**Hand-over after the customer visit: infrared furry mouse with cheese-shaped remote**

The customer is a toy company with its own sewing room and hand-assembly benches. It wants a palm-sized furry mouse that a child drives round the living room with an infrared remote shaped like a wedge of cheese. Volume is 200,000 sets a year. The factory cost aim is 3.50 US dollars a set, cells included.

**What it must do**
- Run forward and back, steer left and right, and spin on the spot.
- Reach 0.6 m/s on a smooth floor with fresh cells, and cross floor edges 1 mm high.
- Obey the remote from 8 m. Two sets must work in one room without disturbing each other.

**Power**
- The customer already buys LR44 cells (11.6 x 5.4 mm) in bulk. Mouse and remote each take three, so 4.5 V.
- The mouse may draw 0.35 W on average, and must play for 0.4 hours on one set of cells.

**Size and mass**
- Mouse: at most 115 mm long with its tail, 50 wide and 36 high. Fur should hide the works from a child who stands over it.
- Remote: at most 60 x 60 x 20 mm.
- Both together, with cells: at most 60 g.

**Safety and surroundings**
- Eyes, ears and tail must each hold against a pull of 90 N, as the toy standard asks.
- A child's hand pressing on the back with 50 N must break nothing.
- Cells sit behind a closure that needs a tool, and its screw must stay with it when open.
- Indoor use, on floors with hair and lint.

**Assembly**
- Bench workers have screwdrivers and small hand presses. They want to test the running mouse before the fur goes on, and to get back inside without cutting anything.

# The design

**What the brief comes down to**

Of the 60 g I allot 35 g to the mouse, a weight of 0.34 N. Rolling takes perhaps a tenth of that. The hard loads come from the child: 90 N on eyes, ears and tail, and 50 N on the back. Three button cells are a weak supply, about 4 ohms each when fresh, so every milliamp counts.

**Fitting a drive under the fur**

1. **Two driven wheels and a free front roller.** One motor with a reversing trick can't steer both ways and spin on command. Two wheels, 28 mm apart, do all of it. The roller runs 39 mm ahead of the axle and skids sideways in a spin.

2. **Motors crosswise, one ahead of the axle and one behind.** End to end on one line, two 12 mm cans with 4 mm shafts need 32 mm. There are 25 mm between the tyres, and 30 if the body grew to the permitted 50 mm. Staggered, they fit, and they balance over the tyres, which carry about 70 % of the weight (estimate).

3. **Two gear stages, 15.1 to 1.** 0.6 m/s on a 16 mm wheel is 716 rpm, and the 6 mm coreless motor turns 16,000 rpm unloaded. One stage from an 8-tooth pinion would need about 121 teeth, 36 mm across at module 0.3, which is more than the wheel. So 8 teeth drive 34, and 9 drive 32.
   - At 25 mA a motor gives 2.7 x 0.025 x 15.1 x 0.7 = 0.7 mN m at the wheel, so both wheels push with 0.175 N, half the weight.
   - Stalled on fresh cells it is 2.3 mN m a wheel, or 0.58 N together. Under the mouse's own weight the tyres slip before that, which spares the gears.
   - Skidding the roller sideways takes about 0.10 N x 0.3 x 39 = 1.2 mN m. The wheels give 0.175 x 14 = 2.4.

4. **Cells on edge in a row across the body, ahead of the drive.** Flat and abreast they need 34.8 mm plus walls. Inside the hem there are about 29 mm at that place, and about 34 in a body 50 mm wide. The row takes 16.5 mm plus contacts.

**A child's hand on the back**

5. **Axles run in closed holes of the chassis.** An axle trapped between chassis and cover would load the cover's screw. Here the cover carries no wheel load.
   - 50 N over the axle puts 25 N on each tyre. The inner seat takes 25 x 2.6 / 4.7 = 13.8 N.
   - The half-axle is worst where its 1 mm end meets the 1.8 mm collar: 13.8 x 3.9 = 54 N mm, or 550 MPa. A push over one wheel doubles that to 1100. The steel is therefore C45 hardened and tempered to a yield point of at least 1200 MPa, as the usual 490 would let it bend.
   - The outer hole bears on 1.1 mm beside its chamfer: 38.8 / (1.8 x 1.1) = 20 MPa, half of the 40 or so at which ABS yields. A push over one wheel makes it 39, with nothing in hand. No bushes are bought.

**Eyes, ears and tail that stay on**

6. **Eyes and ears are staked through fur and shell.** Glue on plush would hold only the pile. The eye's 2.4 mm stem sees 90 / 4.5 = 20 MPa, and the ear's 3.2 mm peg 11 MPa, against the same 40. Both are ABS, since a soft head could fold through its hole.

7. **The tail ends in an eye over a post of the chassis.** It is TPU of 50 MPa. The pull gives 6 MPa in the eye's legs, 18 at the 2.5 mm root and 90 / 3.8 = 24 at the 2.2 mm tip. A tip of 1.6 mm would see 45, which is too close for a piece that a child could tear off and swallow. The gear cover's tongue keeps it down. The shell's notch is open at the hem, so the body lowers over the tail.

**Fur, light and lint**

8. **Plush glued over a rigid shell, its hem folded inside.** A loose cover could reach the wheels. The hem hangs 2 mm off the floor. The shell is unpigmented ABS, so the receiver looks up through it and no window breaks the fur.

9. **Closed gearbox.** Walls and cover shut in the gears, against hair. The axle gears need blisters 1.9 mm off the floor. The lowest fixed points are the roller's eyes, at 1.8 mm.

**One cell bay for two products**

10. **The cost aim decides the remote's bay.** Cells laid flat would fit the remote and make it thinner, but would need a door and contacts of their own. I repeat the mouse's bay, so one door mould and one contact tool serve both.
    - The door hooks in by a tab and closes with an M2 screw into a steel nut. A clip holds the screw in the door: it can rise 3.1 mm, and leaves the nut after 1.9.

11. **Two rockers rather than four buttons.** That is two mouldings fewer, and forward and reverse can't be pressed together. Each stands on a rib over two tactile switches.

12. **Two channels,** chosen by a slide on the remote. The mouse keeps to the first channel it hears after switching on.

**Keeping the controller awake**

13. Two stalled motors pull the supply to 4.5 - 0.167 x 12 = 2.5 V. The logic therefore has its own rail behind a diode and 100 uF. The controller stops the motors 0.2 s after the last command, so a mouse out of range doesn't run on.

**How the pieces are made**

- At 200,000 sets, moulds pay for all plastic pieces. Most walls are 1 to 1.5 mm, with draft.
- Chassis, cover, shell, cases, knobs and rockers: ABS. On each side of the chassis one slide cores the axle's and idler's holes, which holds their centres.
- Pinions and idlers: PA6, which fills their thin hubs. Axle gears and roller: acetal. Tyres: TPE.
- Half-axles: headed from wire, knurled, then hardened and tempered. They are baked straight after nickel plating, which can make steel so hard brittle. One pin serves both idlers and the roller.
- Contacts: stamped and bent from stainless spring strip. Motor pads: die-cut foam.
- Fur: cut flat, nose embroidered, darts sewn, then stretched over a form. This suits the sewing room.
- Bought: motors, cells, switches, lamps, plugs, the doors' screws, clips and nuts, and nine equal tapping screws, 1.7 x 6.

**Order on the bench**

1. Pin in the roller. Put contacts, door nut, power knob and tail into the chassis.
2. On each side: motor, idler and its pin, axle gear, then press in the half-axle with its wheel.
3. Screw on the gear cover with its pads, then the board. Six leads end in three plugs on top; the cells' 3-way plug fits no motor socket.
4. Load the cells, close the door, clip its screw, and test the bare mouse.
5. Glue fur to shell, stake eyes and ears in the press with heated punches, lower the body and drive four screws from below.
6. Remote: fit contacts, nut, cells and door to the bottom case. Rockers, channel knob and board go into the top case. Plug in the two cell leads and close with three screws.

For service, four screws free the body. No wire goes to it.

**Check against the brief**

| Target | Verdict |
|---|---|
| Mouse 115 x 50 x 36 | Met: about 100 x 45 x 32 |
| Remote 60 x 60 x 20 | Met: 54 x 50 x 18 over the rockers, under 19 with one pressed |
| 60 g | Met by estimate: 46 g |
| Three LR44 each, 4.5 V | Met |
| Drive, steer, spin | Met by the torques above |
| 0.6 m/s, fresh cells | To be tested, as the calculation leaves only a tenth in hand. At 10 mA a motor, twice what rolling needs, 3.96 V remain of 4.5; with the bridges resting 3 ms in 20 that is about 0.66 m/s. It falls as cells run down |
| 1 mm edges | To be tested. Clearance is 1.8 mm, and the roller needs 0.11 N of 0.175, but the tyres need a friction of about 0.55 to climb |
| 0.35 W | To be tested. 90 mA at 3.4 V is 0.31 W |
| 0.4 h | To be tested. It takes 0.036 Ah of a nominal 0.12, but button cells give far less at this drain. If they fall short, the customer must be asked for larger ones |
| 8 m | To be tested. At most 61 mW/sr, less as the cells sag, leaves under 1 mW/m² at 8 m, before plush and shell |
| Two sets in a room | Two channels tell the sets apart, but bursts sent at once can collide; their timing is to be worked out, then tested |
| Works hidden | Met: hem at 2 mm |
| 90 N pulls | Stems, pegs and tail hold a straight pull by calculation, the tail's tip with half its strength in hand; staked heads and the tail's post to be tested. A sideways pull also bends the eye's stem and the ear's peg, which is still to be calculated |
| 50 N push | Half-axles tempered to 1200 MPa and their seats hold a push on the middle by calculation; a push over one wheel, which can double their load, leaves the axle under a tenth and the ABS nothing. A thicker axle and a longer outer seat must be designed for it, then tested. Shell and chassis floor are to be tested too |
| Tool and captive screw | Met |
| Hair and lint | Gears enclosed; roller and wheels are open, to be tested |
| Bench assembly, test, access | Met, except that staking eyes and ears needs heated punches, which the benches lack. One hand press must therefore be fitted with guarded, heated punches for both heads, to which the customer has yet to agree, and their price goes into the costing |
| 3.50 dollars | Not costed, which has to be done before release. The shared door, contacts, pin and screw, and axles without bushes, serve it |

Weak spots: deep carpet will drag on the hem. This stays open until the customer says whether the mouse must run on it; if so, the hem, the gears' blisters and the roller's eyes have to be raised, which takes larger wheels and a larger roller. A door nut at the low end of its tolerance sits loose, so a rib of the shell, or the remote's board, stops it from leaving its seat. Until these are on, a finger must hold the nut while the door's screw catches.

design.py (build123d, millimetres) builds the pieces and their assembly, and ends with product, the parts list, where each made piece names the folder of its shop programs. Its other words: bodies: what moves as one, the first standing still; joins: how the copies of a body hold; joints: a tree, each at 0 in the pose drawn; holds_by: the pair that keeps a setting, or hand, or load; flexible: thin and springy; stops: copies that meet at the end of a range; couples: gears, screws, belts and cables; followers: pushed along until they touch; rolls: how it runs on the floor; cables: drawn only; order: each copy with the way it comes from, and how far; show: about six seconds of the product at work; along: threaded on before the wire is fixed; beside: lies by the product; in_place: wound, tied or threaded where it sits; yearly: how many are made in a year; spec: the ratings, loads, sizes and flows of such a product; drives: what moves each axis. Part 1 of 3:

FILE: design.py
"""Infrared plush mouse on two driven wheels, with its cheese-wedge remote."""
from functools import cache
from math import acos, asin, atan2, cos, degrees, exp, hypot, pi, radians, sin, sqrt, tan
from random import Random

from build123d import *


# The mouse runs toward +x, and its left side is +y.
DRAFT = 1  # walls along the pull
BOSS_DRAFT = 0.6
WALL = 1  # floors, cell bays, rockers
RIB = 1.1  # gearbox, ribs, lips and flanges
GAP = 0.15  # round the doors
LEAD_IN = 0.3  # at the mouth of seats and pockets

# Skin: level outlines of the fur from the belt to the crown, at every 10 degrees of a quarter ellipse.
# Each is rear x, front x, half width at its middle, taper toward the nose, fullness of its ends.
SKIN = [
    (-35.4, 35.3, 21.2, -0.30, 0.08),
    (-35.1, 34.8, 20.9, -0.27, 0.08),
    (-34.4, 32.1, 20.2, -0.23, 0.08),
    (-33.1, 28.0, 18.9, -0.19, 0.07),
    (-31.1, 23.1, 17.1, -0.15, 0.05),
    (-28.5, 17.3, 14.6, -0.11, 0.04),
    (-25.3, 10.7, 11.5, -0.08, 0.03),
    (-21.5, 3.3, 7.9, -0.05, 0.02),
    (-17.4, -4.7, 4.0, -0.02, 0.01),
    (-13.0, -13.0, 0.0, 0.00, 0.00),
]
BELT_Z = 4
HEIGHT = 31.8
HEM_Z = 2
HEM_R = 1.3
FUR = 0.8  # plush with its pile laid flat
GLUE = 0.05
SHELL_WALL = 1.1
SHELL_OUT = FUR + GLUE
SHELL_IN = SHELL_OUT + SHELL_WALL
RIM_Z = HEM_Z + FUR + GLUE
TURN_UP = 2 * FUR + 0.3  # hem doubled inside the rim
TURN_UP_Z = 5.6
HEM_OUT = SHELL_IN + GLUE
HEM_IN = HEM_OUT + TURN_UP
HEM_FOLD = HEM_OUT + TURN_UP / 2
FOLD_Z = TURN_UP_Z - TURN_UP / 2
FOLD = [(HEM_FOLD - cos(k * pi / 4) * TURN_UP / 2, FOLD_Z + sin(k * pi / 4) * TURN_UP / 2) for k in range(5)]  # depth, z
DART_X = [-5.3, -6.6, -8.4, -10.7, -12.5]  # the seam up each haunch
DART_TOP = 24
DART_W = 1.2
DART_DEPTH = 0.3
DART_WELT = (3, 0.3)  # distance behind the seam, and height, of the welt of its allowance, which is laid toward the rump
TUFTS = (44, 140)  # the pile, as tufts along the body and across it
TUFT_HEIGHT = 0.25

# Face and tail
EYE_AT = (26, 16.1)  # x, z on the skin
EYE_D = 5.2
EYE_SINK = 0.45
EYE_STEM = 2.4  # 20 MPa under the toy standard's pull of 90 N
EYE_HEAD = (4, 1.1)  # diameter and height as staked
STAKE_Z = SHELL_IN + 0.08  # depth of a staked head under the skin
STAKE_SAG = 0.25  # its rim follows the dome
EAR_AT = (14.6, 22.4)  # x, z on the skin
EAR_D = 8.9
EAR_BACK = 3.4
EAR_RIM = 0.5
EAR_DISH = 1  # deep
EAR_RISE = 2.2
EAR_LEAN = 50
EAR_FACING = 49  # from straight ahead
EAR_SINK = 0.45
EAR_PEG = 3.2  # 11 MPa under the same pull
EAR_HEAD = (5, 1.4)  # diameter and height as staked
NOSE_Z = (6, 13.7)
NOSE_WIDTHS = [3.0, 4.0, 4.1, 3.9, 3.5, 2.3]  # from the chin upward
NOSE_STITCHES = 12
NOSE_RISE = 0.55
NOSE_RIPPLE = 0.08
TAIL = [(-31.1, 5.1, 2.5), (-35.5, 5.0, 2.5), (-44, 3.8, 2.4), (-50.5, 3.3, 2.35), (-56, 3.4, 2.3), (-60.5, 4.1, 2.25), (-63.8, 5.2, 2.2)]  # x, z, diameter: 24 MPa at the tip under the toy standard's pull
TAIL_EYE = (-26.7, 7.6, 9.6, 3.2)  # rear face, width, length and height of the root's eye: 6 MPa in its legs under the same pull
TAIL_POST = (3, 5, 3.8)  # width, length and height of the chassis' post in that eye
TAIL_POST_X = TAIL_EYE[0] + TAIL_EYE[2] / 2
TAIL_GUIDE = (-30.6, 3.6)  # rear end and height of the cheeks that aim the tail at the shell's notch

# Chassis and drive
FLOOR_Z = 2.8  # underside of the chassis
FLOOR_TOP = FLOOR_Z + WALL
WHEEL_D = 16  # the gears' blisters stay 1.9 off the floor, level with the hem
TYRE_W = 3
TRACK = 28
WHEEL_NOTCH = 14.6
WHEEL_ROOM = 8.6  # radius of a wheel's well; a tyre grows by almost its stretch when it is on the hub
HUB_D = WHEEL_D - 2.6
HUB_WEB = 1.2
HUB_RIDGE = (0.35, 1)  # height and width of the ridge that the tyre is stretched over
TYRE_STRETCH = 0.3  # its bore is moulded so much under the hub
TREADS = 30
AXLE_X = -12
AXLE_Z = WHEEL_D / 2
AXLE_D = 1
AXLE_L = 9.4
JOURNAL_D = 1.8  # a collar on the half-axle: it runs in the outer wall, and gear and hub are pressed up to its ends
THRUST_D = 3.6  # their bosses, which run on that wall
AXLE_CHAMFER = 0.15
BORE_CHAMFER = 0.2
RUNNING_PLAY = 0.08
SEAT_D = AXLE_D + RUNNING_PLAY
PINION_BORE = 0.75
PINION_FLUTE = (0.6, 0.13)  # diameter and offset of three flutes: the shaft crushes the ribs between them, and the hub isn't stretched
KNURL_BORE = AXLE_D - 0.01  # the knurl stands proud of it
MODULE = 0.3
PINION_TEETH = 8
IDLER_TEETH = (34, 9)
AXLE_TEETH = 32
SHIFT = 0.3  # plus on the pinions, minus on the wheels
BACKLASH = 0.06  # all off the wheels' teeth: the centres stay nominal, for a contact ratio of 1.3, and of 1.2 with all play taken up
ROOT_R = 0.3 * MODULE
IDLER_RISE = 3
IDLER_Z = AXLE_Z + IDLER_RISE  # the motors lie level with the idlers
IDLER_DX = sqrt((MODULE * (IDLER_TEETH[1] + AXLE_TEETH) / 2) ** 2 - IDLER_RISE**2)
MOTOR_DX = IDLER_DX + MODULE * (PINION_TEETH + IDLER_TEETH[0]) / 2
MESH_TRAVEL = 1.5  # idler and axle gear are lowered so far short of their places, and slid into mesh
SPLIT_Z = IDLER_Z + 1.5  # axles and pins run in closed holes of the chassis, so the cover bears no wheel load
INNER_WALL = (6.1, 7.3)  # y of the two walls that carry each gear train
OUTER_WALL = (10.7, 12.1)
GEARBOX_R = 0.3
END_PLAY = 0.1
MOTOR_ROOM = 14.8  # from the axle to the gearbox's end walls
GEAR_ROOM = (-6.7, 7.4)  # along x from the axle
PINION_END = (13.6, 10.3)  # x and y to which that room runs on for the motor's pinion
AXLE_GEAR_ROOM = 5.2
BLISTER_WALL = 0.9
IDLER_ROOM = (5.55, 9)  # radius and outer y, in the cover's hood
CRADLE_D = 6.05
CRADLE_Y = (4, 5.1)  # the rear cradles also brace the wall that the tail pulls on
CRADLE_L = 8.2
MOTOR_PAD = (5, 4, 1)  # foam, squeezed by a third: it presses the can down into the chassis' cradles
PAD_R = 0.5
PINION_ROOM = 3.6  # in the inner wall, so that the pinion's face runs free
PIN_L = 6
PIN_Y = 11.9  # outer end of the idler's pin
PIN_KNURL = (0.2, 1.1)  # from that end
PIN_PAD = (3, 1.2)
LEAD_NOTCH = (4, 1.4)
LID_Z = IDLER_Z + 3.65  # underside of the cover's lid
PEG_D = 1.2
COVER_PEG = (-5.2, 4.8)  # from the axle's middle
PINION_Y = (7.4, 10)  # pressed on an anvil, until the shaft's end meets it
IDLER_WHEEL_W = 1.1
IDLER_THRUST = (2.2, 0.15)
AXLE_GEAR_W = 1.5
GATE_WELL = (1.6, 0.4)  # diameter and depth: a gate's vestige stays under the faces that run on the chassis
GEAR_GATE = 2.8  # from the axis, in a gear's web
ROLLER_GATE = 1.8
WHEELBASE = 39
ROLLER = (6.4, 2)  # diameter and width
ROLLER_EYE = (1.4, 3.4)  # radius and outer y of the two eyes that carry its pin
NOSE_RIB = (29, 3.5)  # front end and height
HAUNCH_RIB = (11.4, 3.5)  # outer end and height
SHELL_SEATS = [(x, side * y, side * out) for x, y, out in ((20.3, 8.3, 90), (-22.2, 13.6, 120)) for side in (1, -1)]  # x, y, and the way to the wall; the punch that stakes an eye passes inside the front pair
SHELL_SCREWS = [seat[:2] for seat in SHELL_SEATS]
SCREW_SINK = 0.6  # their heads stay level with the hem
SEAT_Z = FLOOR_Z + SCREW_SINK + 1.6  # where the shell's bosses stand on the chassis

# Tapping screws 1.7 x 6, with their holes
SCREW_D = 1.7
SCREW_L = 6
SCREW_HEAD = (3.2, 1.4)
PILOT_D = 1.35
CLEAR_D = 1.9
BOSS_D = 3.5
WELL_D = 3.6

# A door's captive screw, with its clip (DIN 6799) and its nut (ISO 4032)
DOOR_SCREW = (2, 8, 0.4)  # diameter, length, pitch
DOOR_SCREW_HEAD = (3.5, 1.3)
DOOR_SCREW_HOLE = 2.2
FREE_LIFT = 3.1  # before the clip meets the door; the screw has left its nut after 1.9
CLIP = (1.5, 4, 0.4)  # groove, outside, thickness
CLIP_ROOM = 4.5
NUT = (4, 1.6)  # across flats, height
NUT_PRESS = 0.06
NUT_LIFT = 0.7  # a nut at the low end of its tolerance is loose; a rib of the shell, or the remote's board, stops it within its seat

# Bay for three LR44 cells (IEC 60086: 11.6 x 5.4, and 5 high at least), its contacts and its door
CELL_D = 11.6
CELL_H = 5.4
BAY_W = 12
BAY_L = 3 * CELL_H + 0.3  # a knock throws the cells against the end walls before a leaf lets go
BAY_AXIS = 5.9  # above the door
BAY_X = AXLE_X + 23.1
BAY_END = 10.45  # the wall behind a contact
POCKET_H = 10.6
CONTACT_SLOT = 0.45
STRIP = 0.15
STRIP_R = 0.6
CONTACT_W = 8.1
CONTACT_Z = (1.6, 8.4)  # its wings, which run in the slots
BARB_Z = 8.6
BARB = (1, 1.3, 18)  # width, length and angle of the barb on each wing, which bites into the slot's lip
BARB_PRELOAD = 12  # degrees that it is bent further than it sits: free, it stands higher than the drafted slot is wide
LEAF_W = (6.4, 3)  # at the hairpin and at the crown
HAIRPIN_Z = STRIP_R + STRIP
HAIRPIN_FLAT = 0.2
LEAF_ANGLE = 5.5
LEAF_TIP = (0.9, 25)  # length and angle of the turned-back tip
LEAF_PRELOAD = 1.8  # the free crown stands so much further out: 2 N on the highest cells, and 1.2 N on the lowest
LUG_W = 1.8
LUG_END = 13
LUG_HOLE = 0.7
LUG_EYE = LUG_END - LUG_W / 2
POLE_MARK = (2.8, 0.6, 0.2)  # length, width and depth of the strokes of plus and minus
DOOR_T = 1.5
DOOR_RAIL = [(3.6, 0), (3.65, 1.3), (4.65, 2.3), (4.9, 2.3), (4.95, 0)]  # two rails carry the cells, close to tab and screw
DOOR_TAB = (7.4, 1.4, 1.3)  # width, reach and thickness
DOOR_TAB_ROOM = 1.7
DOOR_BEVEL = (0.55, 1.3)  # room to swing
DOOR_SWING = 20
DOOR_EAR = (3.15, 1.3)  # radius, and z of its seat
DOOR_GUSSET_R = 4.8
DOOR_SCREW_X = 9.25
DOOR_WELL = (3.9, -0.1)  # diameter, and z where the screw's head bears
CLIP_Z = DOOR_EAR[1] + FREE_LIFT
NUT_Z = CLIP_Z + CLIP[2] + 0.2 + WALL

# Mouse board and power switch
BOARD_T = 0.8
BOARD_X = (-20, 5.2)
BOARD_Y = (-14.3, 8)
BOARD_CORNER = 4  # cut off, to pass a boss of the shell
BOARD_Z = 17.8
BOARD_SCREW = (-7.8, -2.6)
BOARD_PEGS = [(-18.2, -5), (-3.6, 4.6)]
POWER_AT = (0.8, -11.9)
POWER_PLATE = (7, 3.7, RIB)
POWER_NUB = (2, 2, 1.8)
POWER_SOCKET = (4.4, 8.15)  # length, z of its top
KEEPER_TOP = 14
LEVER_PLAY = 0.2  # between a slide switch's lever and its knob
CELL_SOCKET = (2.4, 2.4, 90)  # x, y, turn
MOTOR_SOCKETS = [(2.4, -4.4, 90), (-17.2, 3.6, -90)]
WIRE_D = 0.6

# Bought units
MOTOR_D = 6
MOTOR_L = 12
MOTOR_SHAFT = (0.8, 4)
MOTOR_NOSE = (2.2, 0.5)
MOTOR_LEAD = 1.2
POWER_SWITCH = (8.5, 3.7, 3.5, 8, 2.5)  # length, width, height, lever, pin pitch
CHANNEL_SWITCH = (8.6, 4.4, 4.5, 2, 2)
CHANNEL_LEGS = 4.1
LEVER = (2, 1.5)
SLIDE_TRAVEL = 2
KEY_SWITCH = (4.2, 3.2, 1.8, 2.5)  # length, width, body height, overall height
KEY_BUTTON = 2
KEY_TRAVEL = 0.25
LED_D = 3
LED_L = 5.2
LED_FLANGE = (3.8, 1)
LED_PITCH = 2.54
SOCKET = (3, 3.2, 4.2, 1.25)  # length beyond its outer pins, width, height, pitch
SOCKET_WALL = 0.45
SOCKET_FLOOR = 1.2
SOCKET_PIN = (0.32, 2.3)  # diameter, and length of its tail
PLUG_TOP = 5.2  # above the board
PLUG_KEY = 0.6
MOTOR_WAYS, CELL_WAYS = 2, 3  # so that the cells' plug fits no motor's socket

# Remote: x across, y from the base to the tip, z from the back to the face.
CHEESE_L = 54
CHEESE_W = 50
CHEESE_T = 17.5
TIP_R = 3.4
CORNER_R = 6.3
CORNER_Y = 9.2
CHEESE_DRAFT = 2.5
EDGE_R = 2.4
CASE_WALL = 1.5
BACK_T = 1.2
FACE_Z = CHEESE_T - CASE_WALL
SIDE_ANGLE = degrees(atan2(CHEESE_L - TIP_R - CORNER_Y, CHEESE_W / 2 - CORNER_R) - asin((CORNER_R - TIP_R) / hypot(CHEESE_L - TIP_R - CORNER_Y, CHEESE_W / 2 - CORNER_R)))
FACE_DIMPLES = [(0, 8.5, 2.4, 0.3), (-14.5, 7.6, 4.4, 0.6), (15, 12, 2, 0.2), (6, 14, 1.6, 0.2)]  # x, y, diameter, depth
EDGE_BITES = [(10, 0.2, 19.6, 5), (-17.6, 25.2, 19, 5.2), (8, 42.4, 18.4, 3.8), (21.6, 17.6, 18.8, 4.4), (-16.4, 1.6, 17.6, 3)]  # x, y, z, radius
BITE_BLEND = 1
SIDE_DIMPLE = (34.5, 11.5, 3, 0.4)  # along the left side, z, diameter, depth
LAMP_Y = 39.4
LAMP_PROUD = 0.4
EMITTER_Z = 6
EMITTER_HOLE = 3.1
EMITTER_Y = 46.8  # its flange
EMITTER_PADS_Y = 45
CHANNEL_ALONG = 22.3  # along the left side
CHANNEL_NUB = 2
CHANNEL_PLATE = (-5.7, 3.4, 3.8, RIB)  # its ends from the nub, width and thickness
CHANNEL_OFFSET = -3.4  # from the nub to the lever, which lies in a notch of the plate: the switch's legs stay clear of the keys
CHANNEL_FORK = 0.7
# Each rocker: centre, angle, the circles that its outline runs round (x, y, radius; negative where it is hollow),
# the y of its two forks, where its flange starts and ends, and its dimples.
DRIVE_ROCKER = dict(
    at=(-5.2, 26.4), angle=64.5,
    lobes=[(-6.4, 0, 4.4), (-1.9, -3.9, -1.3), (1.6, -3.6, -1.3), (6.4, 0, 4.4), (2.7, 4.9, -1.3), (-0.4, 0.9, 3.4), (-3.3, 5, -1.3)],
    forks=(-3.3, 5.2), flange=(-4.8, 8.4), dimples=[(6, 0, 1.8, 0.2), (-4.6, 0.4, 2.8, 0.35)])
TURN_ROCKER = dict(
    at=(7.3, 21.1), angle=-24.5,
    lobes=[(-5, 0, 4.2), (0.5, -3.3, -1.3), (5, 0.1, 4.2), (-1, 9.9, -6)],
    forks=(-4.1, 4.9), flange=(-8, 8), dimples=[(1.8, 1.2, 2.6, 0.3)])
ROCKER_GAP = 0.2
ROCKER_PROUD = 0.5
ROCKER_TILT = 4  # to the click; the case leaves it room for 6
ROCKER_DRAFT = 4
# Inside the remote
PIVOT_Z = FACE_Z - 1
TRUNNION_D = 1.2
FORK = (3.4, RIB, 1.7)
ROCKER_FLANGE = (0.7, RIB)  # reach and thickness
KEY_SPAN = 6  # from the pivot to each switch
KEY_PLAY = 0.2  # over each switch
NUB_D = 1.8
PIVOT_RIB = (-1.8, 1.4)  # along the pivot
REMOTE_BAY_Y = 10.4
REMOTE_BOARD_Z = 9.8
REMOTE_BOARD_TOP = REMOTE_BOARD_Z + BOARD_T
REMOTE_BOARD_INSET = 2.5
CASE_SCREWS = [(-18.7, 10.2), (18.7, 10.2), (4.8, 35)]
POST_D = 2.2
BOARD_POSTS = [(-3, 41.8), (-1.8, 31.4), (-7.8, 21), (12.8, 18.6), (4.2, 23)]  # under the tip and under each key
REMOTE_SOCKET = (11.5, 24, 180 - SIDE_ANGLE)  # on the board's back
LIP = (RIB, 1.5)
REMOTE_AT = (-22, 76)
REMOTE_FACING = 45

BOTTOM = (Align.CENTER, Align.CENTER, Align.MIN)
TOP = (Align.CENTER, Align.CENTER, Align.MAX)
ACROSS = (90, 0, 0)  # lays a cylinder along y


def lean(height, draft=DRAFT):
    return height * tan(radians(draft))


def box_of(x0, x1, y0, y1, radius=0):
    """A rectangle between the given edges."""
    with BuildSketch() as outline:
        with Locations(((x0 + x1) / 2, (y0 + y1) / 2)):
            Rectangle(abs(x1 - x0), abs(y1 - y0))
        if radius:
            fillet(outline.vertices(), radius)
    return outline.sketch


def level(z, sketch):
    return Plane.XY.offset(z) * sketch


def belt(circles, grow=0):
    """The outline that runs anticlockwise round circles (x, y, radius), grown by so much all round."""
    rings = [(Vector(x, y), r + grow) for x, y, r in circles]
    normals = []
    for (a, ra), (b, rb) in zip(rings, rings[1:] + rings[:1]):
        reach = (ra - rb) / (b - a).length
        normals.append((b - a).normalized().rotate(Axis.Z, -degrees(acos(round(reach) if abs(reach) > 1 - 1e-9 else reach))))
    with BuildSketch() as outline:
        with BuildLine():
            for k, (centre, r) in enumerate(rings):
                before, after = normals[k - 1], normals[k]
                turn = degrees(atan2(after.Y, after.X) - atan2(before.Y, before.X)) % 360 - (360 if r < 0 else 0)
                ThreePointArc(centre + before * r, centre + before.rotate(Axis.Z, turn / 2) * r, centre + after * r)
                following, r_next = rings[(k + 1) % len(rings)]
                if (following + after * r_next - centre - after * r).length > 1e-5:
                    Line(centre + after * r, following + after * r_next)
        make_face()
    return outline.sketch


def pilot(depth):
    """A cored hole for a tapping screw, from its mouth along +z."""
    with BuildPart() as hole:
        Cone(PILOT_D / 2, PILOT_D / 2 - lean(depth, BOSS_DRAFT), depth, align=BOTTOM)
    return hole.part


def lead_in(z, sketch):
    """The chamfer at the mouth of a pocket of that outline, which opens upward at z."""
    with BuildPart() as mouth:
        extrude(level(z - LEAD_IN, sketch), LEAD_IN, taper=-45)
    return mouth.part


def gate_well(x, z, up):
    """The well for a pin gate, in a face at z that looks up (1) or down (-1)."""
    diameter, depth = GATE_WELL
    with BuildPart() as well:
        with Locations((x, 0, z - up * depth / 2)):
            Cylinder(diameter / 2, depth)
    return well.part


def dimple_radius(diameter, depth):
    return (diameter**2 / 4 + depth**2) / (2 * depth)


# ---------------------------------------------------------------- the skin

def blend(rows, t):
    """A smooth curve along the rows, t from 0 at the first to 1 at the last; it runs on straight at both ends."""
    last = len(rows) - 1

    def row(k):
        if 0 <= k <= last:
            return rows[k]
        end, near, steps = (rows[0], rows[1], -k) if k < 0 else (rows[last], rows[last - 1], k - last)
        return [e + (e - n) * steps for e, n in zip(end, near)]

    k, f = divmod(t * last, 1)
    weights = [(1 - f) ** 3, 3 * f**3 - 6 * f * f + 4, -3 * f**3 + 3 * f * f + 3 * f + 1, f**3]
    return [sum(w * v for w, v in zip(weights, column)) / 6 for column in zip(*(row(int(k) + j) for j in (-1, 0, 1, 2)))]


def curve(values, t):
    return blend([(v,) for v in values], t)[0]


def skin_point(around, up):
    """The point of the skin at an angle round it from the nose and an angle up from the belt, in radians."""
    rear, front, half, taper, full = blend(SKIN, up / (pi / 2))
    c = cos(around)
    return Vector((rear + front) / 2 + (front - rear) / 2 * c, half * sin(around) * (1 + taper * c + full * c * c), BELT_Z + (HEIGHT - BELT_Z) * sin(up))


def skin_normal(around, up, step=1e-4):
    here = skin_point(around, up)
    return (skin_point(around + step, up) - here).cross(skin_point(around, up + step) - here).normalized()


def skin_angles(x, z):
    up = asin((z - BELT_Z) / (HEIGHT - BELT_Z))
    rear, front = blend(SKIN, up / (pi / 2))[:2]
    return acos((2 * x - rear - front) / (front - rear)), up


def skin_plane(x, z, side, facing=0):
    """The plane that touches the skin on the left (1) or right (-1), its x turned so far from straight ahead."""
    around, up = skin_angles(x, z)
    normal = skin_normal(side * around, up)
    ahead = Vector(1, 0, 0).rotate(Axis.Z, side * facing)
    return Plane(skin_point(side * around, up), x_dir=ahead - normal * ahead.dot(normal), z_dir=normal)


def under_skin(around, z, depth):
    """The point at height z that lies so deep under the skin, and the skin's normal over it."""
    up, miss = asin((z - BELT_Z) / (HEIGHT - depth - BELT_Z)), 1
    while abs(miss) > 1e-4:
        normal = skin_normal(around, up)
        point = skin_point(around, up) - normal * depth
        miss = z - point.Z
        up += miss / ((HEIGHT - depth - BELT_Z) * cos(up))
    return Vector(point.X, point.Y, z), normal


@cache
def contour(z, depth, count=40):
    """The level outline at z of the surface that lies so deep under the skin."""
    points = [under_skin(2 * pi * k / count, z, depth)[0] for k in range(count // 2 + 1)]
    points += [Vector(p.X, -p.Y, z) for p in points[-2:0:-1]]
    return Face(Wire([Edge.make_spline(points, periodic=True, parameters=list(range(count + 1)))]))


@cache
def dome(depth, base_z, rings=18):
    """The solid under the surface that lies so deep under the skin, from base_z to the crown."""
    rise = HEIGHT - depth - BELT_Z
    first = asin((base_z - BELT_Z) / rise)
    levels = [BELT_Z + rise * sin(first + (radians(88) - first) * k / rings) for k in range(rings + 1)]
    return Solid.make_loft([contour(z, depth).outer_wire() for z in levels])


def band(*profile):
    """A low solid through such outlines, each given by its depth and z."""
    return Solid.make_loft([contour(z, depth).outer_wire() for depth, z in profile], ruled=True)


EYES = [skin_plane(*EYE_AT, side) for side in (1, -1)]
EARS = [skin_plane(*EAR_AT, side, EAR_FACING) for side in (1, -1)]
PEG_HOLES = [(plane, EYE_STEM + 0.1) for plane in EYES] + [(plane, EAR_PEG + 0.1) for plane in EARS]
TAIL_X, TAIL_Z, TAIL_D = TAIL[0]
TAIL_HOLE = TAIL_D + 0.2
SCATTER = Random(1)
PILE = [[SCATTER.uniform(-1, 1) for _ in range(TUFTS[1])] for _ in range(TUFTS[0])]


def relief(point):
    """How far the plush stands out of the smooth skin: its tufts lie from the nose to the tail, and a dart creases each haunch."""
    x, y, z = point
    along, across = atan2(hypot(y, z), x) / pi, atan2(y, z) / pi + 0.5
    tuft = curve(blend(PILE, along), across) * TUFT_HEIGHT * hypot(y, z) / HEIGHT
    rise = (z - HEM_Z) / (DART_TOP - HEM_Z)
    behind = curve(DART_X, min(rise, 1)) - x
    dart = DART_WELT[1] * exp(-((behind - DART_WELT[0]) / DART_W) ** 2) - DART_DEPTH * exp(-(behind / DART_W) ** 2)
    return tuft + dart * max(0, 1 - rise**4)


@cache
def plush(depth, rings=90, count=200):
    """The solid under the plush's face, or so deep under it; it rounds off at the hem."""
    first, hem_r, outlines = asin((HEM_Z + depth - BELT_Z) / (HEIGHT - depth - BELT_Z)), HEM_R - depth, []
    for k in range(rings + 1):
        z = BELT_Z + (HEIGHT - depth - BELT_Z) * sin(first + (radians(88) - first) * k / rings)
        tuck = hem_r * max(0, (HEM_Z + HEM_R - z) / hem_r) ** 2 / 2
        points = []
        for around in (2 * pi * j / count for j in range(count)):
            point, normal = under_skin(around, z, depth + tuck)
            normal.Z *= min(1, k / 4, (rings - k) / 4)  # the first and the last outline stay level
            points.append(point + normal * relief(point + normal * depth))
        sides = points[:count // 2 + 1], points[count // 2:] + points[:1]
        outlines.append(Wire([Edge.make_spline(side, parameters=list(range(len(side)))) for side in sides]))
    return Solid.make_loft(outlines)


@cache
def make_fur_cover():
    with BuildPart() as fur:
        add(plush(0))
        add(dome(FUR, RIM_Z - GLUE), mode=Mode.SUBTRACT)
        # the hem is turned up inside the shell, and folded down again
        add(band((HEM_OUT, RIM_Z - 0.4), *FOLD[:3]))
        add(band((HEM_OUT, HEM_Z - 0.1), (HEM_FOLD - 0.4, HEM_Z + 0.3), (HEM_FOLD - 0.2, RIM_Z - 0.2), (HEM_FOLD - 0.2, FOLD_Z - 0.2), (HEM_FOLD + 0.4, FOLD_Z + 0.1)), mode=Mode.SUBTRACT)
        add(band((HEM_FOLD + 0.1, HEM_Z - 0.2), (HEM_FOLD + 0.15, RIM_Z - 0.1), (HEM_FOLD + 0.2, FOLD_Z - 0.2), (HEM_FOLD - 0.4, FOLD_Z + 0.15)))
        add(band((HEM_IN, HEM_Z - 0.5), FOLD[4], FOLD[3], (HEM_FOLD - 0.1, TURN_UP_Z + 0.1)), mode=Mode.SUBTRACT)
        for plane, d in PEG_HOLES:
            with Locations(plane):
                Cylinder(d / 2, 2 * SHELL_IN, mode=Mode.SUBTRACT)
        add(tail_notch(), mode=Mode.SUBTRACT)
    return fur.part


def tail_notch():
    """In shell and fur; it is open at the hem, so that the body is lowered over the tail."""
    with BuildPart() as notch:
        with BuildSketch(Plane.YZ.offset(TAIL_X)):
            with Locations((0, TAIL_Z - 3)):
                SlotCenterToCenter(6, TAIL_HOLE, rotation=90)
        extrude(amount=-5)
    return notch.part


def shell_bosses():
    """Four screw bosses that hang from the dome; a web ties each to the wall above the hem. A rib from the snout stands over the door's nut."""
    with BuildPart() as bosses:
        with BuildSketch(Plane.XY.offset(SEAT_Z)):
            with Locations(*SHELL_SCREWS):
                Circle(BOSS_D / 2)
        extrude(amount=22, taper=-BOSS_DRAFT)
        with BuildSketch(Plane.XY.offset(TURN_UP_Z + 1)):
            with Locations(*[Location((x, y), out) for x, y, out in SHELL_SEATS]):
                Rectangle(6, WALL, align=(Align.MIN, Align.CENTER))
        extrude(amount=16, taper=-BOSS_DRAFT)
        with BuildSketch(Plane.XY.offset(FLOOR_Z + DOOR_T + NUT_Z + NUT[1] + NUT_LIFT)):
            add(box_of(BAY_X + DOOR_SCREW_X - NUT[0] / 2, SKIN[0][1], -WALL / 2, WALL / 2))
        extrude(amount=16, taper=-BOSS_DRAFT)
        add(dome(SHELL_OUT + SHELL_WALL / 2, RIM_Z), mode=Mode.INTERSECT)
        with Locations(*[(x, y, SEAT_Z) for x, y in SHELL_SCREWS]):
            add(pilot(SCREW_L + 0.5), mode=Mode.SUBTRACT)
    return bosses.part


@cache
def make_shell():
    with BuildPart() as shell:
        add(dome(SHELL_OUT, RIM_Z))
        add(dome(SHELL_IN, RIM_Z - 1), mode=Mode.SUBTRACT)
        add(shell_bosses())
        add(tail_notch(), mode=Mode.SUBTRACT)
        for plane, d in PEG_HOLES:
            with Locations(plane):
                Cylinder(d / 2, 2 * SHELL_IN + 1, mode=Mode.SUBTRACT)
    return shell.part


def stem(diameter, head, root, staked):
    """A stem through fur and shell, from so deep under the skin. As moulded, it is longer by what makes the head."""
    r, rim, end = diameter / 2, head[0] / 2, STAKE_Z + head[1]
    with BuildPart() as upset:
        with BuildSketch(Plane.XZ):
            Polygon((0, -root), (0, -end), (rim, -end), (rim, -STAKE_Z - STAKE_SAG), (r, -STAKE_Z), (r, -root), align=None)
        revolve(axis=Axis.Z)
    with BuildPart() as plain:
        with Locations((0, 0, -root)):
            Cylinder(r, upset.part.volume / (pi * r * r), align=TOP)
    return upset.part if staked else plain.part


def make_eye(staked=True):
    """z = 0 is the skin."""
    with BuildPart() as eye:
        with Locations((0, 0, -EYE_SINK)):
            Sphere(EYE_D / 2, arc_size1=0, align=BOTTOM)
        add(stem(EYE_STEM, EYE_HEAD, EYE_SINK, staked))
    return eye.part


EAR_RIM_PLANE = Plane((0, 0, EAR_RISE), x_dir=(-sin(radians(EAR_LEAN)), 0, cos(radians(EAR_LEAN))), z_dir=(cos(radians(EAR_LEAN)), 0, sin(radians(EAR_LEAN))))


def make_ear(staked=True):
    """z = 0 is the skin, and the cup opens toward +x."""
    r = EAR_D / 2
    with BuildPart() as ear:
        with BuildSketch(Plane(EAR_RIM_PLANE.origin, x_dir=EAR_RIM_PLANE.x_dir, z_dir=-EAR_RIM_PLANE.y_dir)):
            with BuildLine():
                back = Spline((0, -EAR_BACK), (0.5 * r, -0.85 * EAR_BACK), (0.87 * r, -0.48 * EAR_BACK), (r, 0), tangents=[(1, 0), (0, 1)])
                rim = JernArc(back @ 1, (0, 1), EAR_RIM, 120)
                dish = Spline(rim @ 1, (0, -EAR_DISH), tangents=[rim % 1, (-1, 0)])
                Line(dish @ 1, back @ 0)
            make_face()
        revolve(axis=Axis(EAR_RIM_PLANE.origin, EAR_RIM_PLANE.z_dir))
        with Locations((0, 0, -EAR_SINK)):
            Box(2 * EAR_D, 2 * EAR_D, EAR_D, align=TOP, mode=Mode.SUBTRACT)
        add(stem(EAR_PEG, EAR_HEAD, EAR_SINK, staked))
    return ear.part


def make_nose():
    """Satin stitches that lie across the snout."""
    sections = []
    for k in range(4 * NOSE_STITCHES + 1):
        t = k / (4 * NOSE_STITCHES)
        up = asin((NOSE_Z[0] + (NOSE_Z[1] - NOSE_Z[0]) * t - BELT_Z) / (HEIGHT - BELT_Z))
        plane = Plane(skin_point(0, up), x_dir=(0, 1, 0), z_dir=Vector(0, 1, 0).cross(skin_normal(0, up)))
        hollow = NOSE_RIPPLE * cos(k * pi / 4) ** 2  # between two threads
        half, rise = curve(NOSE_WIDTHS, t) / 2 - 2 * hollow, NOSE_RISE - hollow
        side = plane.to_local_coords(skin_point(0.01 * half / skin_point(0.01, up).Y, up)).Y
        ends = (-half, side - 0.1), (half, side - 0.1)
        sections.append(plane * Face(Wire([Edge.make_three_point_arc(ends[0], (0, rise), ends[1]), Edge.make_three_point_arc(ends[1], (0, -0.2), ends[0])])))
    with BuildPart() as nose:
        loft(sections)
    return nose.part


TAIL_PATH = Edge.make_spline([(x, 0, z) for x, z, _ in TAIL], tangents=[(-1, 0, 0), (-0.93, 0, 0.37)])


def make_tail():
    """Its root is an eye, which drops over a post of the chassis and lies square against the gearbox's rear wall."""
    diameters, steps = [d for *_, d in TAIL], 12
    rear, wide, long, high = TAIL_EYE
    with BuildPart() as tail:
        for k in range(steps + 1):
            with BuildSketch(Plane(TAIL_PATH @ (k / steps), x_dir=(0, 1, 0), z_dir=TAIL_PATH % (k / steps))):
                Circle(curve(diameters, k / steps) / 2)
        loft()
        with Locations(Plane(TAIL_PATH @ 1, x_dir=(0, 1, 0), z_dir=TAIL_PATH % 1)):
            Sphere(TAIL[-1][2] / 2, arc_size1=0, align=BOTTOM)
        extrude(tail.faces().sort_by(Axis.X)[-1], rear - TAIL_X, dir=(1, 0, 0))
        with BuildSketch(Plane.XY.offset(FLOOR_TOP)) as eye:
            add(box_of(rear, rear + long, -wide / 2, wide / 2))
            fillet(eye.vertices().group_by(Axis.X)[0], 0.8)
            fillet(eye.vertices().group_by(Axis.X)[-1], wide / 2 - 0.2)
            with Locations((TAIL_POST_X, 0)):
                SlotOverall(TAIL_POST[1] + 0.1, TAIL_POST[0] + 0.1, mode=Mode.SUBTRACT)
        extrude(amount=high)
    return tail.part


# ---------------------------------------------------------------- cell bay, contacts and doors
# A bay's origin is on the inner face of its door. Its cells lie along y with plus toward -y; the door's tab is toward -x and its screw toward +x.

PLINTH_Z = -0.6  # a bay's walls start inside the floor that carries them
DOOR_HINGE_X = -BAY_W / 2 - RIB


def bay_arch(grow, base=0):
    """The round-topped tunnel of the bay: the room for the cells, or with grow its outside."""
    r, half_length, rise = BAY_W / 2 + grow, BAY_L / 2 + grow, BAY_AXIS - base
    with BuildPart() as arch:
        with BuildSketch(Plane.XZ):
            with BuildLine():
                Polyline((r, BAY_AXIS), (r + lean(rise), base), (-r - lean(rise), base), (-r, BAY_AXIS))
                ThreePointArc((-r, BAY_AXIS), (0, BAY_AXIS + r), (r, BAY_AXIS))
            make_face()
        extrude(amount=half_length + 1, both=True)
        extrude(level(base, box_of(-BAY_W, BAY_W, -half_length - lean(rise, BOSS_DRAFT), half_length + lean(rise, BOSS_DRAFT))), rise + r + 1, taper=BOSS_DRAFT, mode=Mode.INTERSECT)
    return arch.part


def door_outline(grow):
    with BuildSketch() as outline:
        Rectangle(BAY_W - 0.1 + 2 * grow, BAY_L - 0.1 + 2 * grow)
        add(box_of(DOOR_HINGE_X - grow, 0, -DOOR_TAB[0] / 2 - grow, DOOR_TAB[0] / 2 + grow))
        add(belt([(DOOR_GUSSET_R, 0, DOOR_GUSSET_R), (DOOR_SCREW_X, 0, DOOR_EAR[0])], grow))
    return outline.sketch


def ear_outline(grow, start):
    """Round the door's screw, and straight back from there to x = start."""
    r = DOOR_EAR[0] + grow
    with BuildSketch() as outline:
        with BuildLine():
            Polyline((DOOR_SCREW_X, r), (start, r), (start, -r), (DOOR_SCREW_X, -r))
            ThreePointArc((DOOR_SCREW_X, -r), (DOOR_SCREW_X + r, 0), (DOOR_SCREW_X, r))
        make_face()
    return outline.sketch


def pole_marks(y):
    """Plus and minus, so far to each side of the bay's middle."""
    long, wide, _ = POLE_MARK
    with BuildSketch() as marks:
        with Locations((0, -y), (0, y)):
            Rectangle(long, wide)
        with Locations((0, -y)):
            Rectangle(wide, long)
    return marks.sketch


def bay_body():
    """The tunnel, with a pocket for a contact at each end, a ledge for the door's tab and a boss for its nut."""
    with BuildPart() as body:
        add(bay_arch(RIB, PLINTH_Z))
        with BuildSketch(Plane.XY.offset(POCKET_H)):
            RectangleRounded(CONTACT_W + 2 * RIB + 0.2, 2 * (BAY_END + RIB), 0.8)
        extrude(amount=PLINTH_Z - POCKET_H, taper=-BOSS_DRAFT)
        extrude(box_of(DOOR_HINGE_X - DOOR_TAB[1], DOOR_HINGE_X + 0.5, -DOOR_TAB[0] / 2 - GAP, DOOR_TAB[0] / 2 + GAP), PLINTH_Z)
        extrude(level(PLINTH_Z, ear_outline(GAP + WALL, BAY_W / 2)), DOOR_EAR[1] + WALL - PLINTH_Z, dir=(0, 0, 1), taper=BOSS_DRAFT)
        extrude(ear_outline(GAP, BAY_W / 2 - 0.5), NUT_Z + NUT[1] + LEAD_IN, dir=(0, 0, 1), taper=BOSS_DRAFT)
    return body.part


def bay_room():
    """All that is hollow in a bay and open to its door. The clip's chamber has a window, through which the clip is put on."""
    with BuildPart() as room:
        add(bay_arch(POLE_MARK[2]))
        extrude(pole_marks(CELL_H), BAY_W + RIB, mode=Mode.INTERSECT)
        add(bay_arch(0))
        extrude(door_outline(GAP), DOOR_T + 1, dir=(0, 0, -1))
        extrude(box_of(DOOR_HINGE_X - GAP, -BAY_W / 2 + 1, -DOOR_TAB[0] / 2 - GAP, DOOR_TAB[0] / 2 + GAP), DOOR_TAB_ROOM)
        extrude(ear_outline(GAP, 0), DOOR_EAR[1], dir=(0, 0, 1))
        with BuildSketch(Plane.XY.offset(DOOR_EAR[1])):
            with Locations((DOOR_SCREW_X + CLIP_ROOM / 2, 0)):
                SlotCenterToCenter(CLIP_ROOM, CLIP_ROOM)
            add(ear_outline(GAP + 0.05, 0), mode=Mode.INTERSECT)
        extrude(amount=NUT_Z - WALL - DOOR_EAR[1], taper=BOSS_DRAFT)
        extrude(level(POLE_MARK[2] - DOOR_T, pole_marks(BAY_END - 0.3)), -WALL)
    return room.part


def bay_pockets():
    """What is open to the inside: a pocket and two slots for each contact, and the nut's seat."""
    half = CONTACT_W / 2 + 0.05
    with BuildPart() as pockets:
        for side in (1, -1):
            slot = box_of(-half, half, side * (BAY_END - CONTACT_SLOT), side * BAY_END)
            extrude(box_of(-LEAF_W[0] / 2 - 0.2, LEAF_W[0] / 2 + 0.2, side * (BAY_L / 2 - 0.05), side * BAY_END) + slot, BAY_W + 2 * RIB, taper=-BOSS_DRAFT)
            add(lead_in(POCKET_H, slot))
        with BuildSketch(Plane.XY.offset(NUT_Z)) as seat:
            with Locations((DOOR_SCREW_X, 0)):
                RegularPolygon((NUT[0] - NUT_PRESS) / 2, 6, major_radius=False)
        extrude(amount=NUT[1])
        add(lead_in(NUT_Z + NUT[1] + LEAD_IN, seat.sketch_local))
        with Locations((DOOR_SCREW_X, 0, NUT_Z)):
            Cylinder(DOOR_SCREW_HOLE / 2 + 0.1, WALL, align=TOP)
    return pockets.part


def make_cell_door():
    """For mouse and remote alike."""
    wide, reach, thick = DOOR_TAB
    rail_x = DOOR_RAIL[-1][0] - 0.5
    with BuildPart() as door:
        extrude(door_outline(0), DOOR_T, dir=(0, 0, -1))
        outside = door.faces().sort_by(Axis.Z)[0]
        chamfer(outside.edges().filter_by(Axis.Y).filter_by(lambda edge: edge.center().X < 0), *DOOR_BEVEL, reference=outside)
        extrude(box_of(DOOR_HINGE_X - reach, -rail_x, -wide / 2, wide / 2), thick)
        chamfer(door.edges().group_by(Axis.X)[0].filter_by(Axis.Y), LEAD_IN)
        with BuildSketch(Plane.XZ):
            Polygon(*reversed(DOOR_RAIL), align=None)
            mirror(about=Plane.YZ)
        extrude(amount=1.5 * CELL_H - 0.1, both=True)
        extrude(ear_outline(0, rail_x), DOOR_EAR[1], dir=(0, 0, 1))
        with Locations((DOOR_SCREW_X, 0, DOOR_WELL[1])):
            Cylinder(DOOR_WELL[0] / 2, DOOR_T, align=TOP, mode=Mode.SUBTRACT)
            Cylinder(DOOR_SCREW_HOLE / 2, DOOR_T, align=BOTTOM, mode=Mode.SUBTRACT)
    return door.part


BEND_R = STRIP_R + STRIP / 2  # of the strip's middle
LEAF_L = (BAY_END - 1.5 * CELL_H - STRIP - 2 * BEND_R - HAIRPIN_FLAT) / sin(radians(LEAF_ANGLE))  # from the hairpin to the crown, which meets the cells
LEAF_FOOT = HAIRPIN_Z - BEND_R * sin(radians(LEAF_ANGLE))
CROWN_Z = LEAF_FOOT + LEAF_L * cos(radians(LEAF_ANGLE))
LEAF_TAPER = (HAIRPIN_Z + LEAD_IN, CROWN_Z - LEAD_IN)


def contact_back():
    """Half the outline of a contact's back, from the hairpin to the lug."""
    (low, high), wing = CONTACT_Z, CONTACT_W / 2
    return [(LEAF_W[0] / 2, HAIRPIN_Z), (LEAF_W[0] / 2, low - LEAD_IN), (wing, low + LEAD_IN), (wing, BARB_Z), (wing - BARB[0], BARB_Z), (wing - BARB[0], high),
            (LUG_W / 2, high), (LUG_W / 2, LUG_END)]


def contact_barb():
    wide, long, angle = BARB
    with BuildPart() as barb:
        with BuildLine(Plane.YZ) as middle:
            root = JernArc((BARB_Z, STRIP / 2), (1, 0), BEND_R, angle)
            PolarLine(root @ 1, long, angle)
        with BuildSketch(Plane.XZ.offset(-BARB_Z)):
            with Locations((0, STRIP / 2)):
                Rectangle(wide, STRIP)
        sweep(path=middle.wire())
    return barb.part


def make_cell_contact():
    """A hairpin spring. Its back lies on z = 0, y runs up the bay's end wall, and its leaf rises toward the cells."""
    with BuildPart() as contact:
        with BuildLine(Plane.YZ) as middle:
            first = JernArc((HAIRPIN_Z, STRIP / 2), (-1, 0), BEND_R, -90)
            flat = PolarLine(first @ 1, HAIRPIN_FLAT, 90)
            second = JernArc(flat @ 1, (0, 1), BEND_R, LEAF_ANGLE - 90)
            ramp = PolarLine(second @ 1, LEAF_L, LEAF_ANGLE)
            crown = JernArc(ramp @ 1, ramp % 1, BEND_R, -LEAF_TIP[1])
            PolarLine(crown @ 1, LEAF_TIP[0], LEAF_ANGLE - LEAF_TIP[1])
        with BuildSketch(Plane.XZ.offset(-HAIRPIN_Z)):
            with Locations((0, STRIP / 2)):
                Rectangle(LEAF_W[0], STRIP)
        sweep(path=middle.wire())
        with BuildSketch():  # the leaf tapers
            Polygon((LEAF_W[0] / 2, LEAF_TAPER[0]), (CONTACT_W, LUG_END), (LEAF_W[1] / 2, LUG_END), (LEAF_W[1] / 2, LEAF_TAPER[1]), align=None)
            mirror(about=Plane.YZ)
        extrude(amount=BAY_END, both=True, mode=Mode.SUBTRACT)
        with BuildSketch():
            Polygon(*contact_back(), *[(-x, y) for x, y in reversed(contact_back())], align=None)
            with Locations((0, LUG_EYE)):
                Circle(LUG_HOLE / 2, mode=Mode.SUBTRACT)
        extrude(amount=STRIP)
        with GridLocations(CONTACT_W - BARB[0], 0, 2, 1):
            add(contact_barb())
    return contact.part


def make_cell():
    """LR44; z = 0 is its plus face."""
    with BuildPart() as cell:
        Cylinder(CELL_D / 2, CELL_H - 0.4, align=BOTTOM)
        fillet(cell.edges().filter_by(GeomType.CIRCLE), 0.4)
        Cylinder(4.4, CELL_H, align=BOTTOM)
    return cell.part


# ---------------------------------------------------------------- chassis and gearbox
# The left train runs forward from the axle and the right one rearward, so the two motors balance over the tyres.

def both(dx, y, z=0):
    """A place in the left train, measured from the axle's middle, and the same place in the right one."""
    return [Location((AXLE_X + side * dx, side * y, z), (0, 0, 90 - 90 * side)) for side in (1, -1)]

def gearbox_plan():
    with BuildSketch() as plan:
        add(box_of(AXLE_X - MOTOR_ROOM - RIB, AXLE_X + MOTOR_ROOM + RIB, -INNER_WALL[1], INNER_WALL[1]))
        with Locations(*both(0, 0)):
            add(box_of(GEAR_ROOM[0] - RIB, GEAR_ROOM[1] + RIB, INNER_WALL[0], OUTER_WALL[1]))
            add(box_of(0, PINION_END[0] + RIB, INNER_WALL[0], PINION_END[1] + RIB))
        fillet(plan.vertices(), GEARBOX_R)
    return plan.sketch


def gearbox_block(z0, z1):
    with BuildPart() as block:
        extrude(level(z0, gearbox_plan()), z1 - z0, dir=(0, 0, 1))
        draft(block.faces().filter_by(Plane.XY, reverse=True), Plane.XY.offset(z0), BOSS_DRAFT)
    return block.part


def motor_room_plan():
    """The room between the inner walls, less the cradles, the pads for the idlers' pins and the posts for the cover's pegs."""
    with BuildSketch() as plan:
        add(box_of(AXLE_X - MOTOR_ROOM, AXLE_X + MOTOR_ROOM, -INNER_WALL[0], INNER_WALL[0]))
        with Locations(*both(MOTOR_ROOM, sum(CRADLE_Y) / 2), *both(MOTOR_ROOM, -sum(CRADLE_Y) / 2)):
            Rectangle(2 * CRADLE_L, CRADLE_Y[1] - CRADLE_Y[0], mode=Mode.SUBTRACT)
        with Locations(*both(IDLER_DX, INNER_WALL[0])):
            Rectangle(PIN_PAD[0], 2 * PIN_PAD[1], mode=Mode.SUBTRACT)
        with Locations(*both(COVER_PEG[0], INNER_WALL[0])):
            Rectangle(PIN_PAD[0], 2 * (INNER_WALL[0] - COVER_PEG[1]) + PIN_PAD[0], mode=Mode.SUBTRACT)
    return plan.sketch


def gear_room_plan():
    with BuildSketch() as plan:
        with Locations(*both(0, 0)):
            add(box_of(*GEAR_ROOM, INNER_WALL[1], OUTER_WALL[0]))
            add(box_of(0, PINION_END[0], INNER_WALL[1], PINION_END[1]))
    return plan.sketch


def drop_slot(width, half_length, depth):
    """A round-bottomed slot along y, about an axis that lies so deep under its flared mouth."""
    r = width / 2
    with BuildPart() as slot:
        with BuildSketch(Plane.XZ):
            with BuildLine():
                Polyline((r, 0), (r, depth - LEAD_IN), (r + LEAD_IN, depth), (-r - LEAD_IN, depth), (-r, depth - LEAD_IN), (-r, 0))
                ThreePointArc((-r, 0), (0, -r), (r, 0))
            make_face()
        extrude(amount=half_length, both=True)
    return slot.part


def motor_seats():
    """The cradles, with a slot for the pinion at one end and a notch for the leads at the other."""
    depth = SPLIT_Z - IDLER_Z
    with BuildPart() as seats:
        with Locations(*both(MOTOR_DX, 0, IDLER_Z)):
            add(drop_slot(CRADLE_D, INNER_WALL[0], depth))
        with Locations(*both(MOTOR_DX, sum(INNER_WALL) / 2, IDLER_Z)):
            add(drop_slot(PINION_ROOM, WALL, depth))
        with Locations(*both(MOTOR_DX, -sum(INNER_WALL) / 2, SPLIT_Z)):
            Box(LEAD_NOTCH[0], 2 * WALL, depth + LEAD_NOTCH[1] / 2, align=TOP)
    return seats.part


def core_pin(diameter, mouth, floor):
    """A hole along y from its chamfered mouth in to its floor, with the shank of the pin that cores it."""
    r = diameter / 2
    with BuildPart() as hole:
        with BuildSketch():
            Polygon((0, floor), (r, floor), (r, mouth - LEAD_IN), (r + LEAD_IN, mouth), (r + LEAD_IN, mouth + LEAD_IN), (0, mouth + LEAD_IN), align=None)
        revolve(axis=Axis.Y)
    return hole.part


def train_holes():
    """The holes for a half-axle and an idler's pin, from the axle's middle. One slide cores them all, which holds their centres."""
    with BuildPart() as holes:
        with Locations((0, 0, AXLE_Z)):
            add(core_pin(JOURNAL_D + RUNNING_PLAY, OUTER_WALL[1], INNER_WALL[1] + LEAD_IN))
            add(core_pin(SEAT_D, INNER_WALL[1], INNER_WALL[0] - 0.1))
        with Locations((IDLER_DX, 0, IDLER_Z)):
            add(core_pin(KNURL_BORE, OUTER_WALL[1] - lean(IDLER_Z - FLOOR_TOP, BOSS_DRAFT), PIN_Y - PIN_L))
    return holes.part


def gear_pits(grow, y0, y1):
    """The room under the floor's top in which each axle gear is lowered and slid into mesh, grown by a wall or not."""
    with BuildPart() as pit:
        with BuildSketch(Plane.XZ.offset(-y1)):
            with Locations((-MESH_TRAVEL / 2, AXLE_Z)):
                SlotCenterToCenter(MESH_TRAVEL, 2 * (AXLE_GEAR_ROOM + grow))
        extrude(amount=y1 - y0)
        split(bisect_by=Plane.XY.offset(FLOOR_TOP), keep=Keep.BOTTOM)
    return [place * pit.part for place in both(0, 0)]


def idler_hoods(grow):
    """The disc that each idler's wheel sweeps, grown by a wall or not."""
    y0, y1 = INNER_WALL[1] - grow, IDLER_ROOM[1] + grow
    with BuildPart() as discs:
        with Locations(*both(IDLER_DX, (y0 + y1) / 2, IDLER_Z)):
            Cylinder(IDLER_ROOM[0] + grow, y1 - y0, rotation=ACROSS)
    return discs.part


MOUSE_BAY_AT = Location((BAY_X, 0, FLOOR_Z + DOOR_T))
ROLLER_X = AXLE_X + WHEELBASE
ROLLER_PIN_AT = Location((ROLLER_X, ROLLER_EYE[1], ROLLER[0] / 2), ACROSS)
REAR_WALL_X = AXLE_X - MOTOR_ROOM - RIB


def roller_fork():
    """Two eyes, each with a rib back to the boss of the cell door."""
    (r, outer), (front, high) = ROLLER_EYE, NOSE_RIB
    with BuildPart() as fork:
        with Locations((ROLLER_X, 0, ROLLER[0] / 2)):
            Cylinder(r, 2 * outer, rotation=ACROSS)
        for side in (1, -1):
            extrude(level(FLOOR_TOP, box_of(BAY_X + DOOR_SCREW_X, front, side * (outer - RIB), side * outer)), high, taper=BOSS_DRAFT)
    return fork.part


def roller_room():
    """The roller's slot, and a notch beside the left eye: the pin is pressed in from there, to the floor of the right eye's blind hole."""
    with BuildPart() as room:
        with Locations((ROLLER_X + 1, 0, ROLLER[0] / 2)):
            Box(ROLLER[0] + 2.8, ROLLER[1] + 0.4, ROLLER[0] + 1)
        with Locations(ROLLER_PIN_AT):
            Box(2 * ROLLER_EYE[0], 2 * ROLLER_EYE[0], PIN_L, align=TOP)
    return room.part


def roller_pin_hole():
    return Pos(ROLLER_X, 0, ROLLER[0] / 2) * core_pin(KNURL_BORE, ROLLER_EYE[1], ROLLER_EYE[1] - PIN_L)


def tail_anchor():
    """The post for the tail's eye, under the rear motor, and the cheeks behind the slot in the gearbox's wall."""
    (wide, long, high), (rear, cheek) = TAIL_POST, TAIL_GUIDE
    with BuildPart() as anchor:
        with BuildSketch(Plane.XY.offset(FLOOR_TOP)):
            with Locations((TAIL_POST_X, 0)):
                SlotOverall(long, wide)
        extrude(amount=high, taper=BOSS_DRAFT)
        chamfer(anchor.edges().group_by(Axis.Z)[-1], 2 * LEAD_IN)
        for side in (1, -1):
            extrude(level(FLOOR_TOP, box_of(rear, REAR_WALL_X + 0.5, side * TAIL_HOLE / 2, side * (TAIL_HOLE / 2 + RIB))), cheek, taper=BOSS_DRAFT)
    return anchor.part


def chassis_floor(z0, z1):
    return level(z0 - FLOOR_TOP, Solid.extrude(contour(FLOOR_TOP, HEM_IN + 0.15), (0, 0, z1 - z0)))


def screw_well_plan(grow):
    """The wells of the shell's screws, which run out through the floor's edge, grown by a wall or not."""
    with BuildSketch() as plan:
        with Locations(*[Location((x, y), out) * Pos(WELL_D / 4, 0) for x, y, out in SHELL_SEATS]):
            SlotCenterToCenter(WELL_D / 2, WELL_D + 2 * grow)
    return plan.sketch


def screw_pads():
    """The floor rises under the shell's bosses, so that the screws' heads lie in wells."""
    with BuildPart() as pads:
        extrude(level(FLOOR_TOP, screw_well_plan(WALL)), SEAT_Z - FLOOR_TOP)
        add(chassis_floor(FLOOR_TOP, SEAT_Z), mode=Mode.INTERSECT)
    return pads.part


def shell_screw_wells():
    with BuildPart() as wells:
        extrude(level(FLOOR_Z, screw_well_plan(0)), SCREW_SINK)
        with Locations(*[(x, y, FLOOR_Z + SCREW_SINK) for x, y in SHELL_SCREWS]):
            Cylinder(CLEAR_D / 2, SEAT_Z - FLOOR_Z - SCREW_SINK, align=BOTTOM)
    return wells.part


@cache
def make_chassis(cored=True):
    with BuildPart() as chassis:
        add(chassis_floor(FLOOR_Z, FLOOR_TOP))
        add(screw_pads())
        # gearbox, tied to the cell bay
        add(gearbox_block(FLOOR_TOP, SPLIT_Z))
        extrude(level(FLOOR_TOP, box_of(AXLE_X + MOTOR_ROOM + 0.5, BAY_X - BAY_W / 2, -INNER_WALL[0] - 0.2, INNER_WALL[0] + 0.2)), SPLIT_Z - FLOOR_TOP, taper=DRAFT)
        add(gear_pits(BLISTER_WALL, INNER_WALL[1] - BLISTER_WALL, OUTER_WALL[0] + BLISTER_WALL))
        add(gear_pits(0, INNER_WALL[1], OUTER_WALL[0]), mode=Mode.SUBTRACT)
        with BuildSketch(Plane.XY.offset(FLOOR_TOP)):
            add(motor_room_plan())
            add(gear_room_plan())
            add(box_of(REAR_WALL_X - 0.1, AXLE_X, -TAIL_HOLE / 2, TAIL_HOLE / 2))  # slot for the tail
            add(box_of(AXLE_X + MOTOR_DX, BAY_X - BAY_W / 2, -CRADLE_Y[0], CRADLE_Y[0]))  # window over the door's tab
        extrude(amount=SPLIT_Z - FLOOR_TOP, taper=-BOSS_DRAFT, mode=Mode.SUBTRACT)
        for plan in (gear_room_plan(), box_of(REAR_WALL_X - 0.1, AXLE_X + MOTOR_ROOM - WALL, -TAIL_HOLE / 2, TAIL_HOLE / 2)):
            add(lead_in(SPLIT_Z, plan), mode=Mode.SUBTRACT)
        add(motor_seats(), mode=Mode.SUBTRACT)
        with Locations(*both(*COVER_PEG, SPLIT_Z)):
            CounterSinkHole(PEG_D / 2 + 0.05, PEG_D / 2 + LEAD_IN, 3, 90)
        with BuildSketch(Plane.XY.offset(LID_Z)):  # boss for the cover's screw
            with Locations((AXLE_X, 0)):
                Circle(BOSS_D / 2)
        extrude(amount=FLOOR_TOP - LID_Z, taper=-BOSS_DRAFT)
        with Locations(Location((AXLE_X, 0, LID_Z), (180, 0, 0))):
            add(pilot(SCREW_L + 0.5), mode=Mode.SUBTRACT)
        add(tail_anchor())
        with Locations(*both(0, OUTER_WALL[1], FLOOR_Z)):  # the wheels go in from the sides
            Box(WHEEL_NOTCH, TRACK / 2, SEAT_Z - FLOOR_Z, align=(Align.CENTER, Align.MIN, Align.MIN), mode=Mode.SUBTRACT)
        with Locations(*both(0, OUTER_WALL[1] + TRACK / 4, AXLE_Z)):  # their wells, in the floor and the rear screws' pads
            Cylinder(WHEEL_ROOM, TRACK / 2, rotation=ACROSS, mode=Mode.SUBTRACT)
        # a rib carries a push on the shell from its left rear boss
        x = SHELL_SCREWS[2][0]
        extrude(level(FLOOR_TOP, box_of(x - RIB / 2, x + RIB / 2, INNER_WALL[1] - 0.5, HAUNCH_RIB[0])), HAUNCH_RIB[1], taper=BOSS_DRAFT)
        # slot and guides of the power knob
        with Locations((*POWER_AT, FLOOR_Z)):
            Box(POWER_NUB[0] + SLIDE_TRAVEL + 0.1, POWER_NUB[1] + 0.4, WALL, align=BOTTOM, mode=Mode.SUBTRACT)
        with Locations(*[(POWER_AT[0], POWER_AT[1] + side * (POWER_PLATE[1] + 0.3 + RIB) / 2, FLOOR_TOP) for side in (1, -1)]):
            Box(POWER_PLATE[0], RIB, 1.5, align=BOTTOM)
        # cell bay and front roller
        add(roller_fork())
        add(MOUSE_BAY_AT * bay_body())
        add([MOUSE_BAY_AT * bay_room(), MOUSE_BAY_AT * bay_pockets(), roller_room(), shell_screw_wells()], mode=Mode.SUBTRACT)
        if cored:
            add([roller_pin_hole(), *[place * train_holes() for place in both(0, 0)]], mode=Mode.SUBTRACT)
    return chassis.part


def cover_body():
    """The outside of the gear cover: a lid with a hood over each idler."""
    with BuildPart() as body:
        add(idler_hoods(WALL))
        split(bisect_by=Plane.XY.offset(LID_Z + WALL))
        add(gearbox_block(SPLIT_Z, LID_Z + WALL))
    return body.part


def knob_keeper():
    """A frame round the power switch's lever. It holds the knob down, so that a finger's push doesn't reach the board."""
    (x, y), length, width = POWER_AT, LEVER[0] + SLIDE_TRAVEL + 1.4, LEVER[1] + 0.6
    with BuildPart() as keeper:
        with BuildSketch(Plane.XY.offset(SPLIT_Z)) as frame:
            with Locations(POWER_AT):
                RectangleRounded(length + 2 * RIB, width + 2 * RIB, 0.8)
                RectangleRounded(length, width, 0.3, mode=Mode.SUBTRACT)
        extrude(amount=POWER_SOCKET[1] + GAP - SPLIT_Z, taper=BOSS_DRAFT)
        with BuildSketch(Plane.XY.offset(SPLIT_Z)):  # its arms; the front motor's leads pass under them
            add(frame.sketch_local)
            add(box_of(AXLE_X - GEAR_ROOM[0] + 0.5, x - length / 2 - 0.1, y, y + width / 2 + RIB))
            add(box_of(x - WALL, x + WALL, y + width / 2 + 0.1, -INNER_WALL[1] + 0.5))
        extrude(amount=KEEPER_TOP - SPLIT_Z)
    return keeper.part
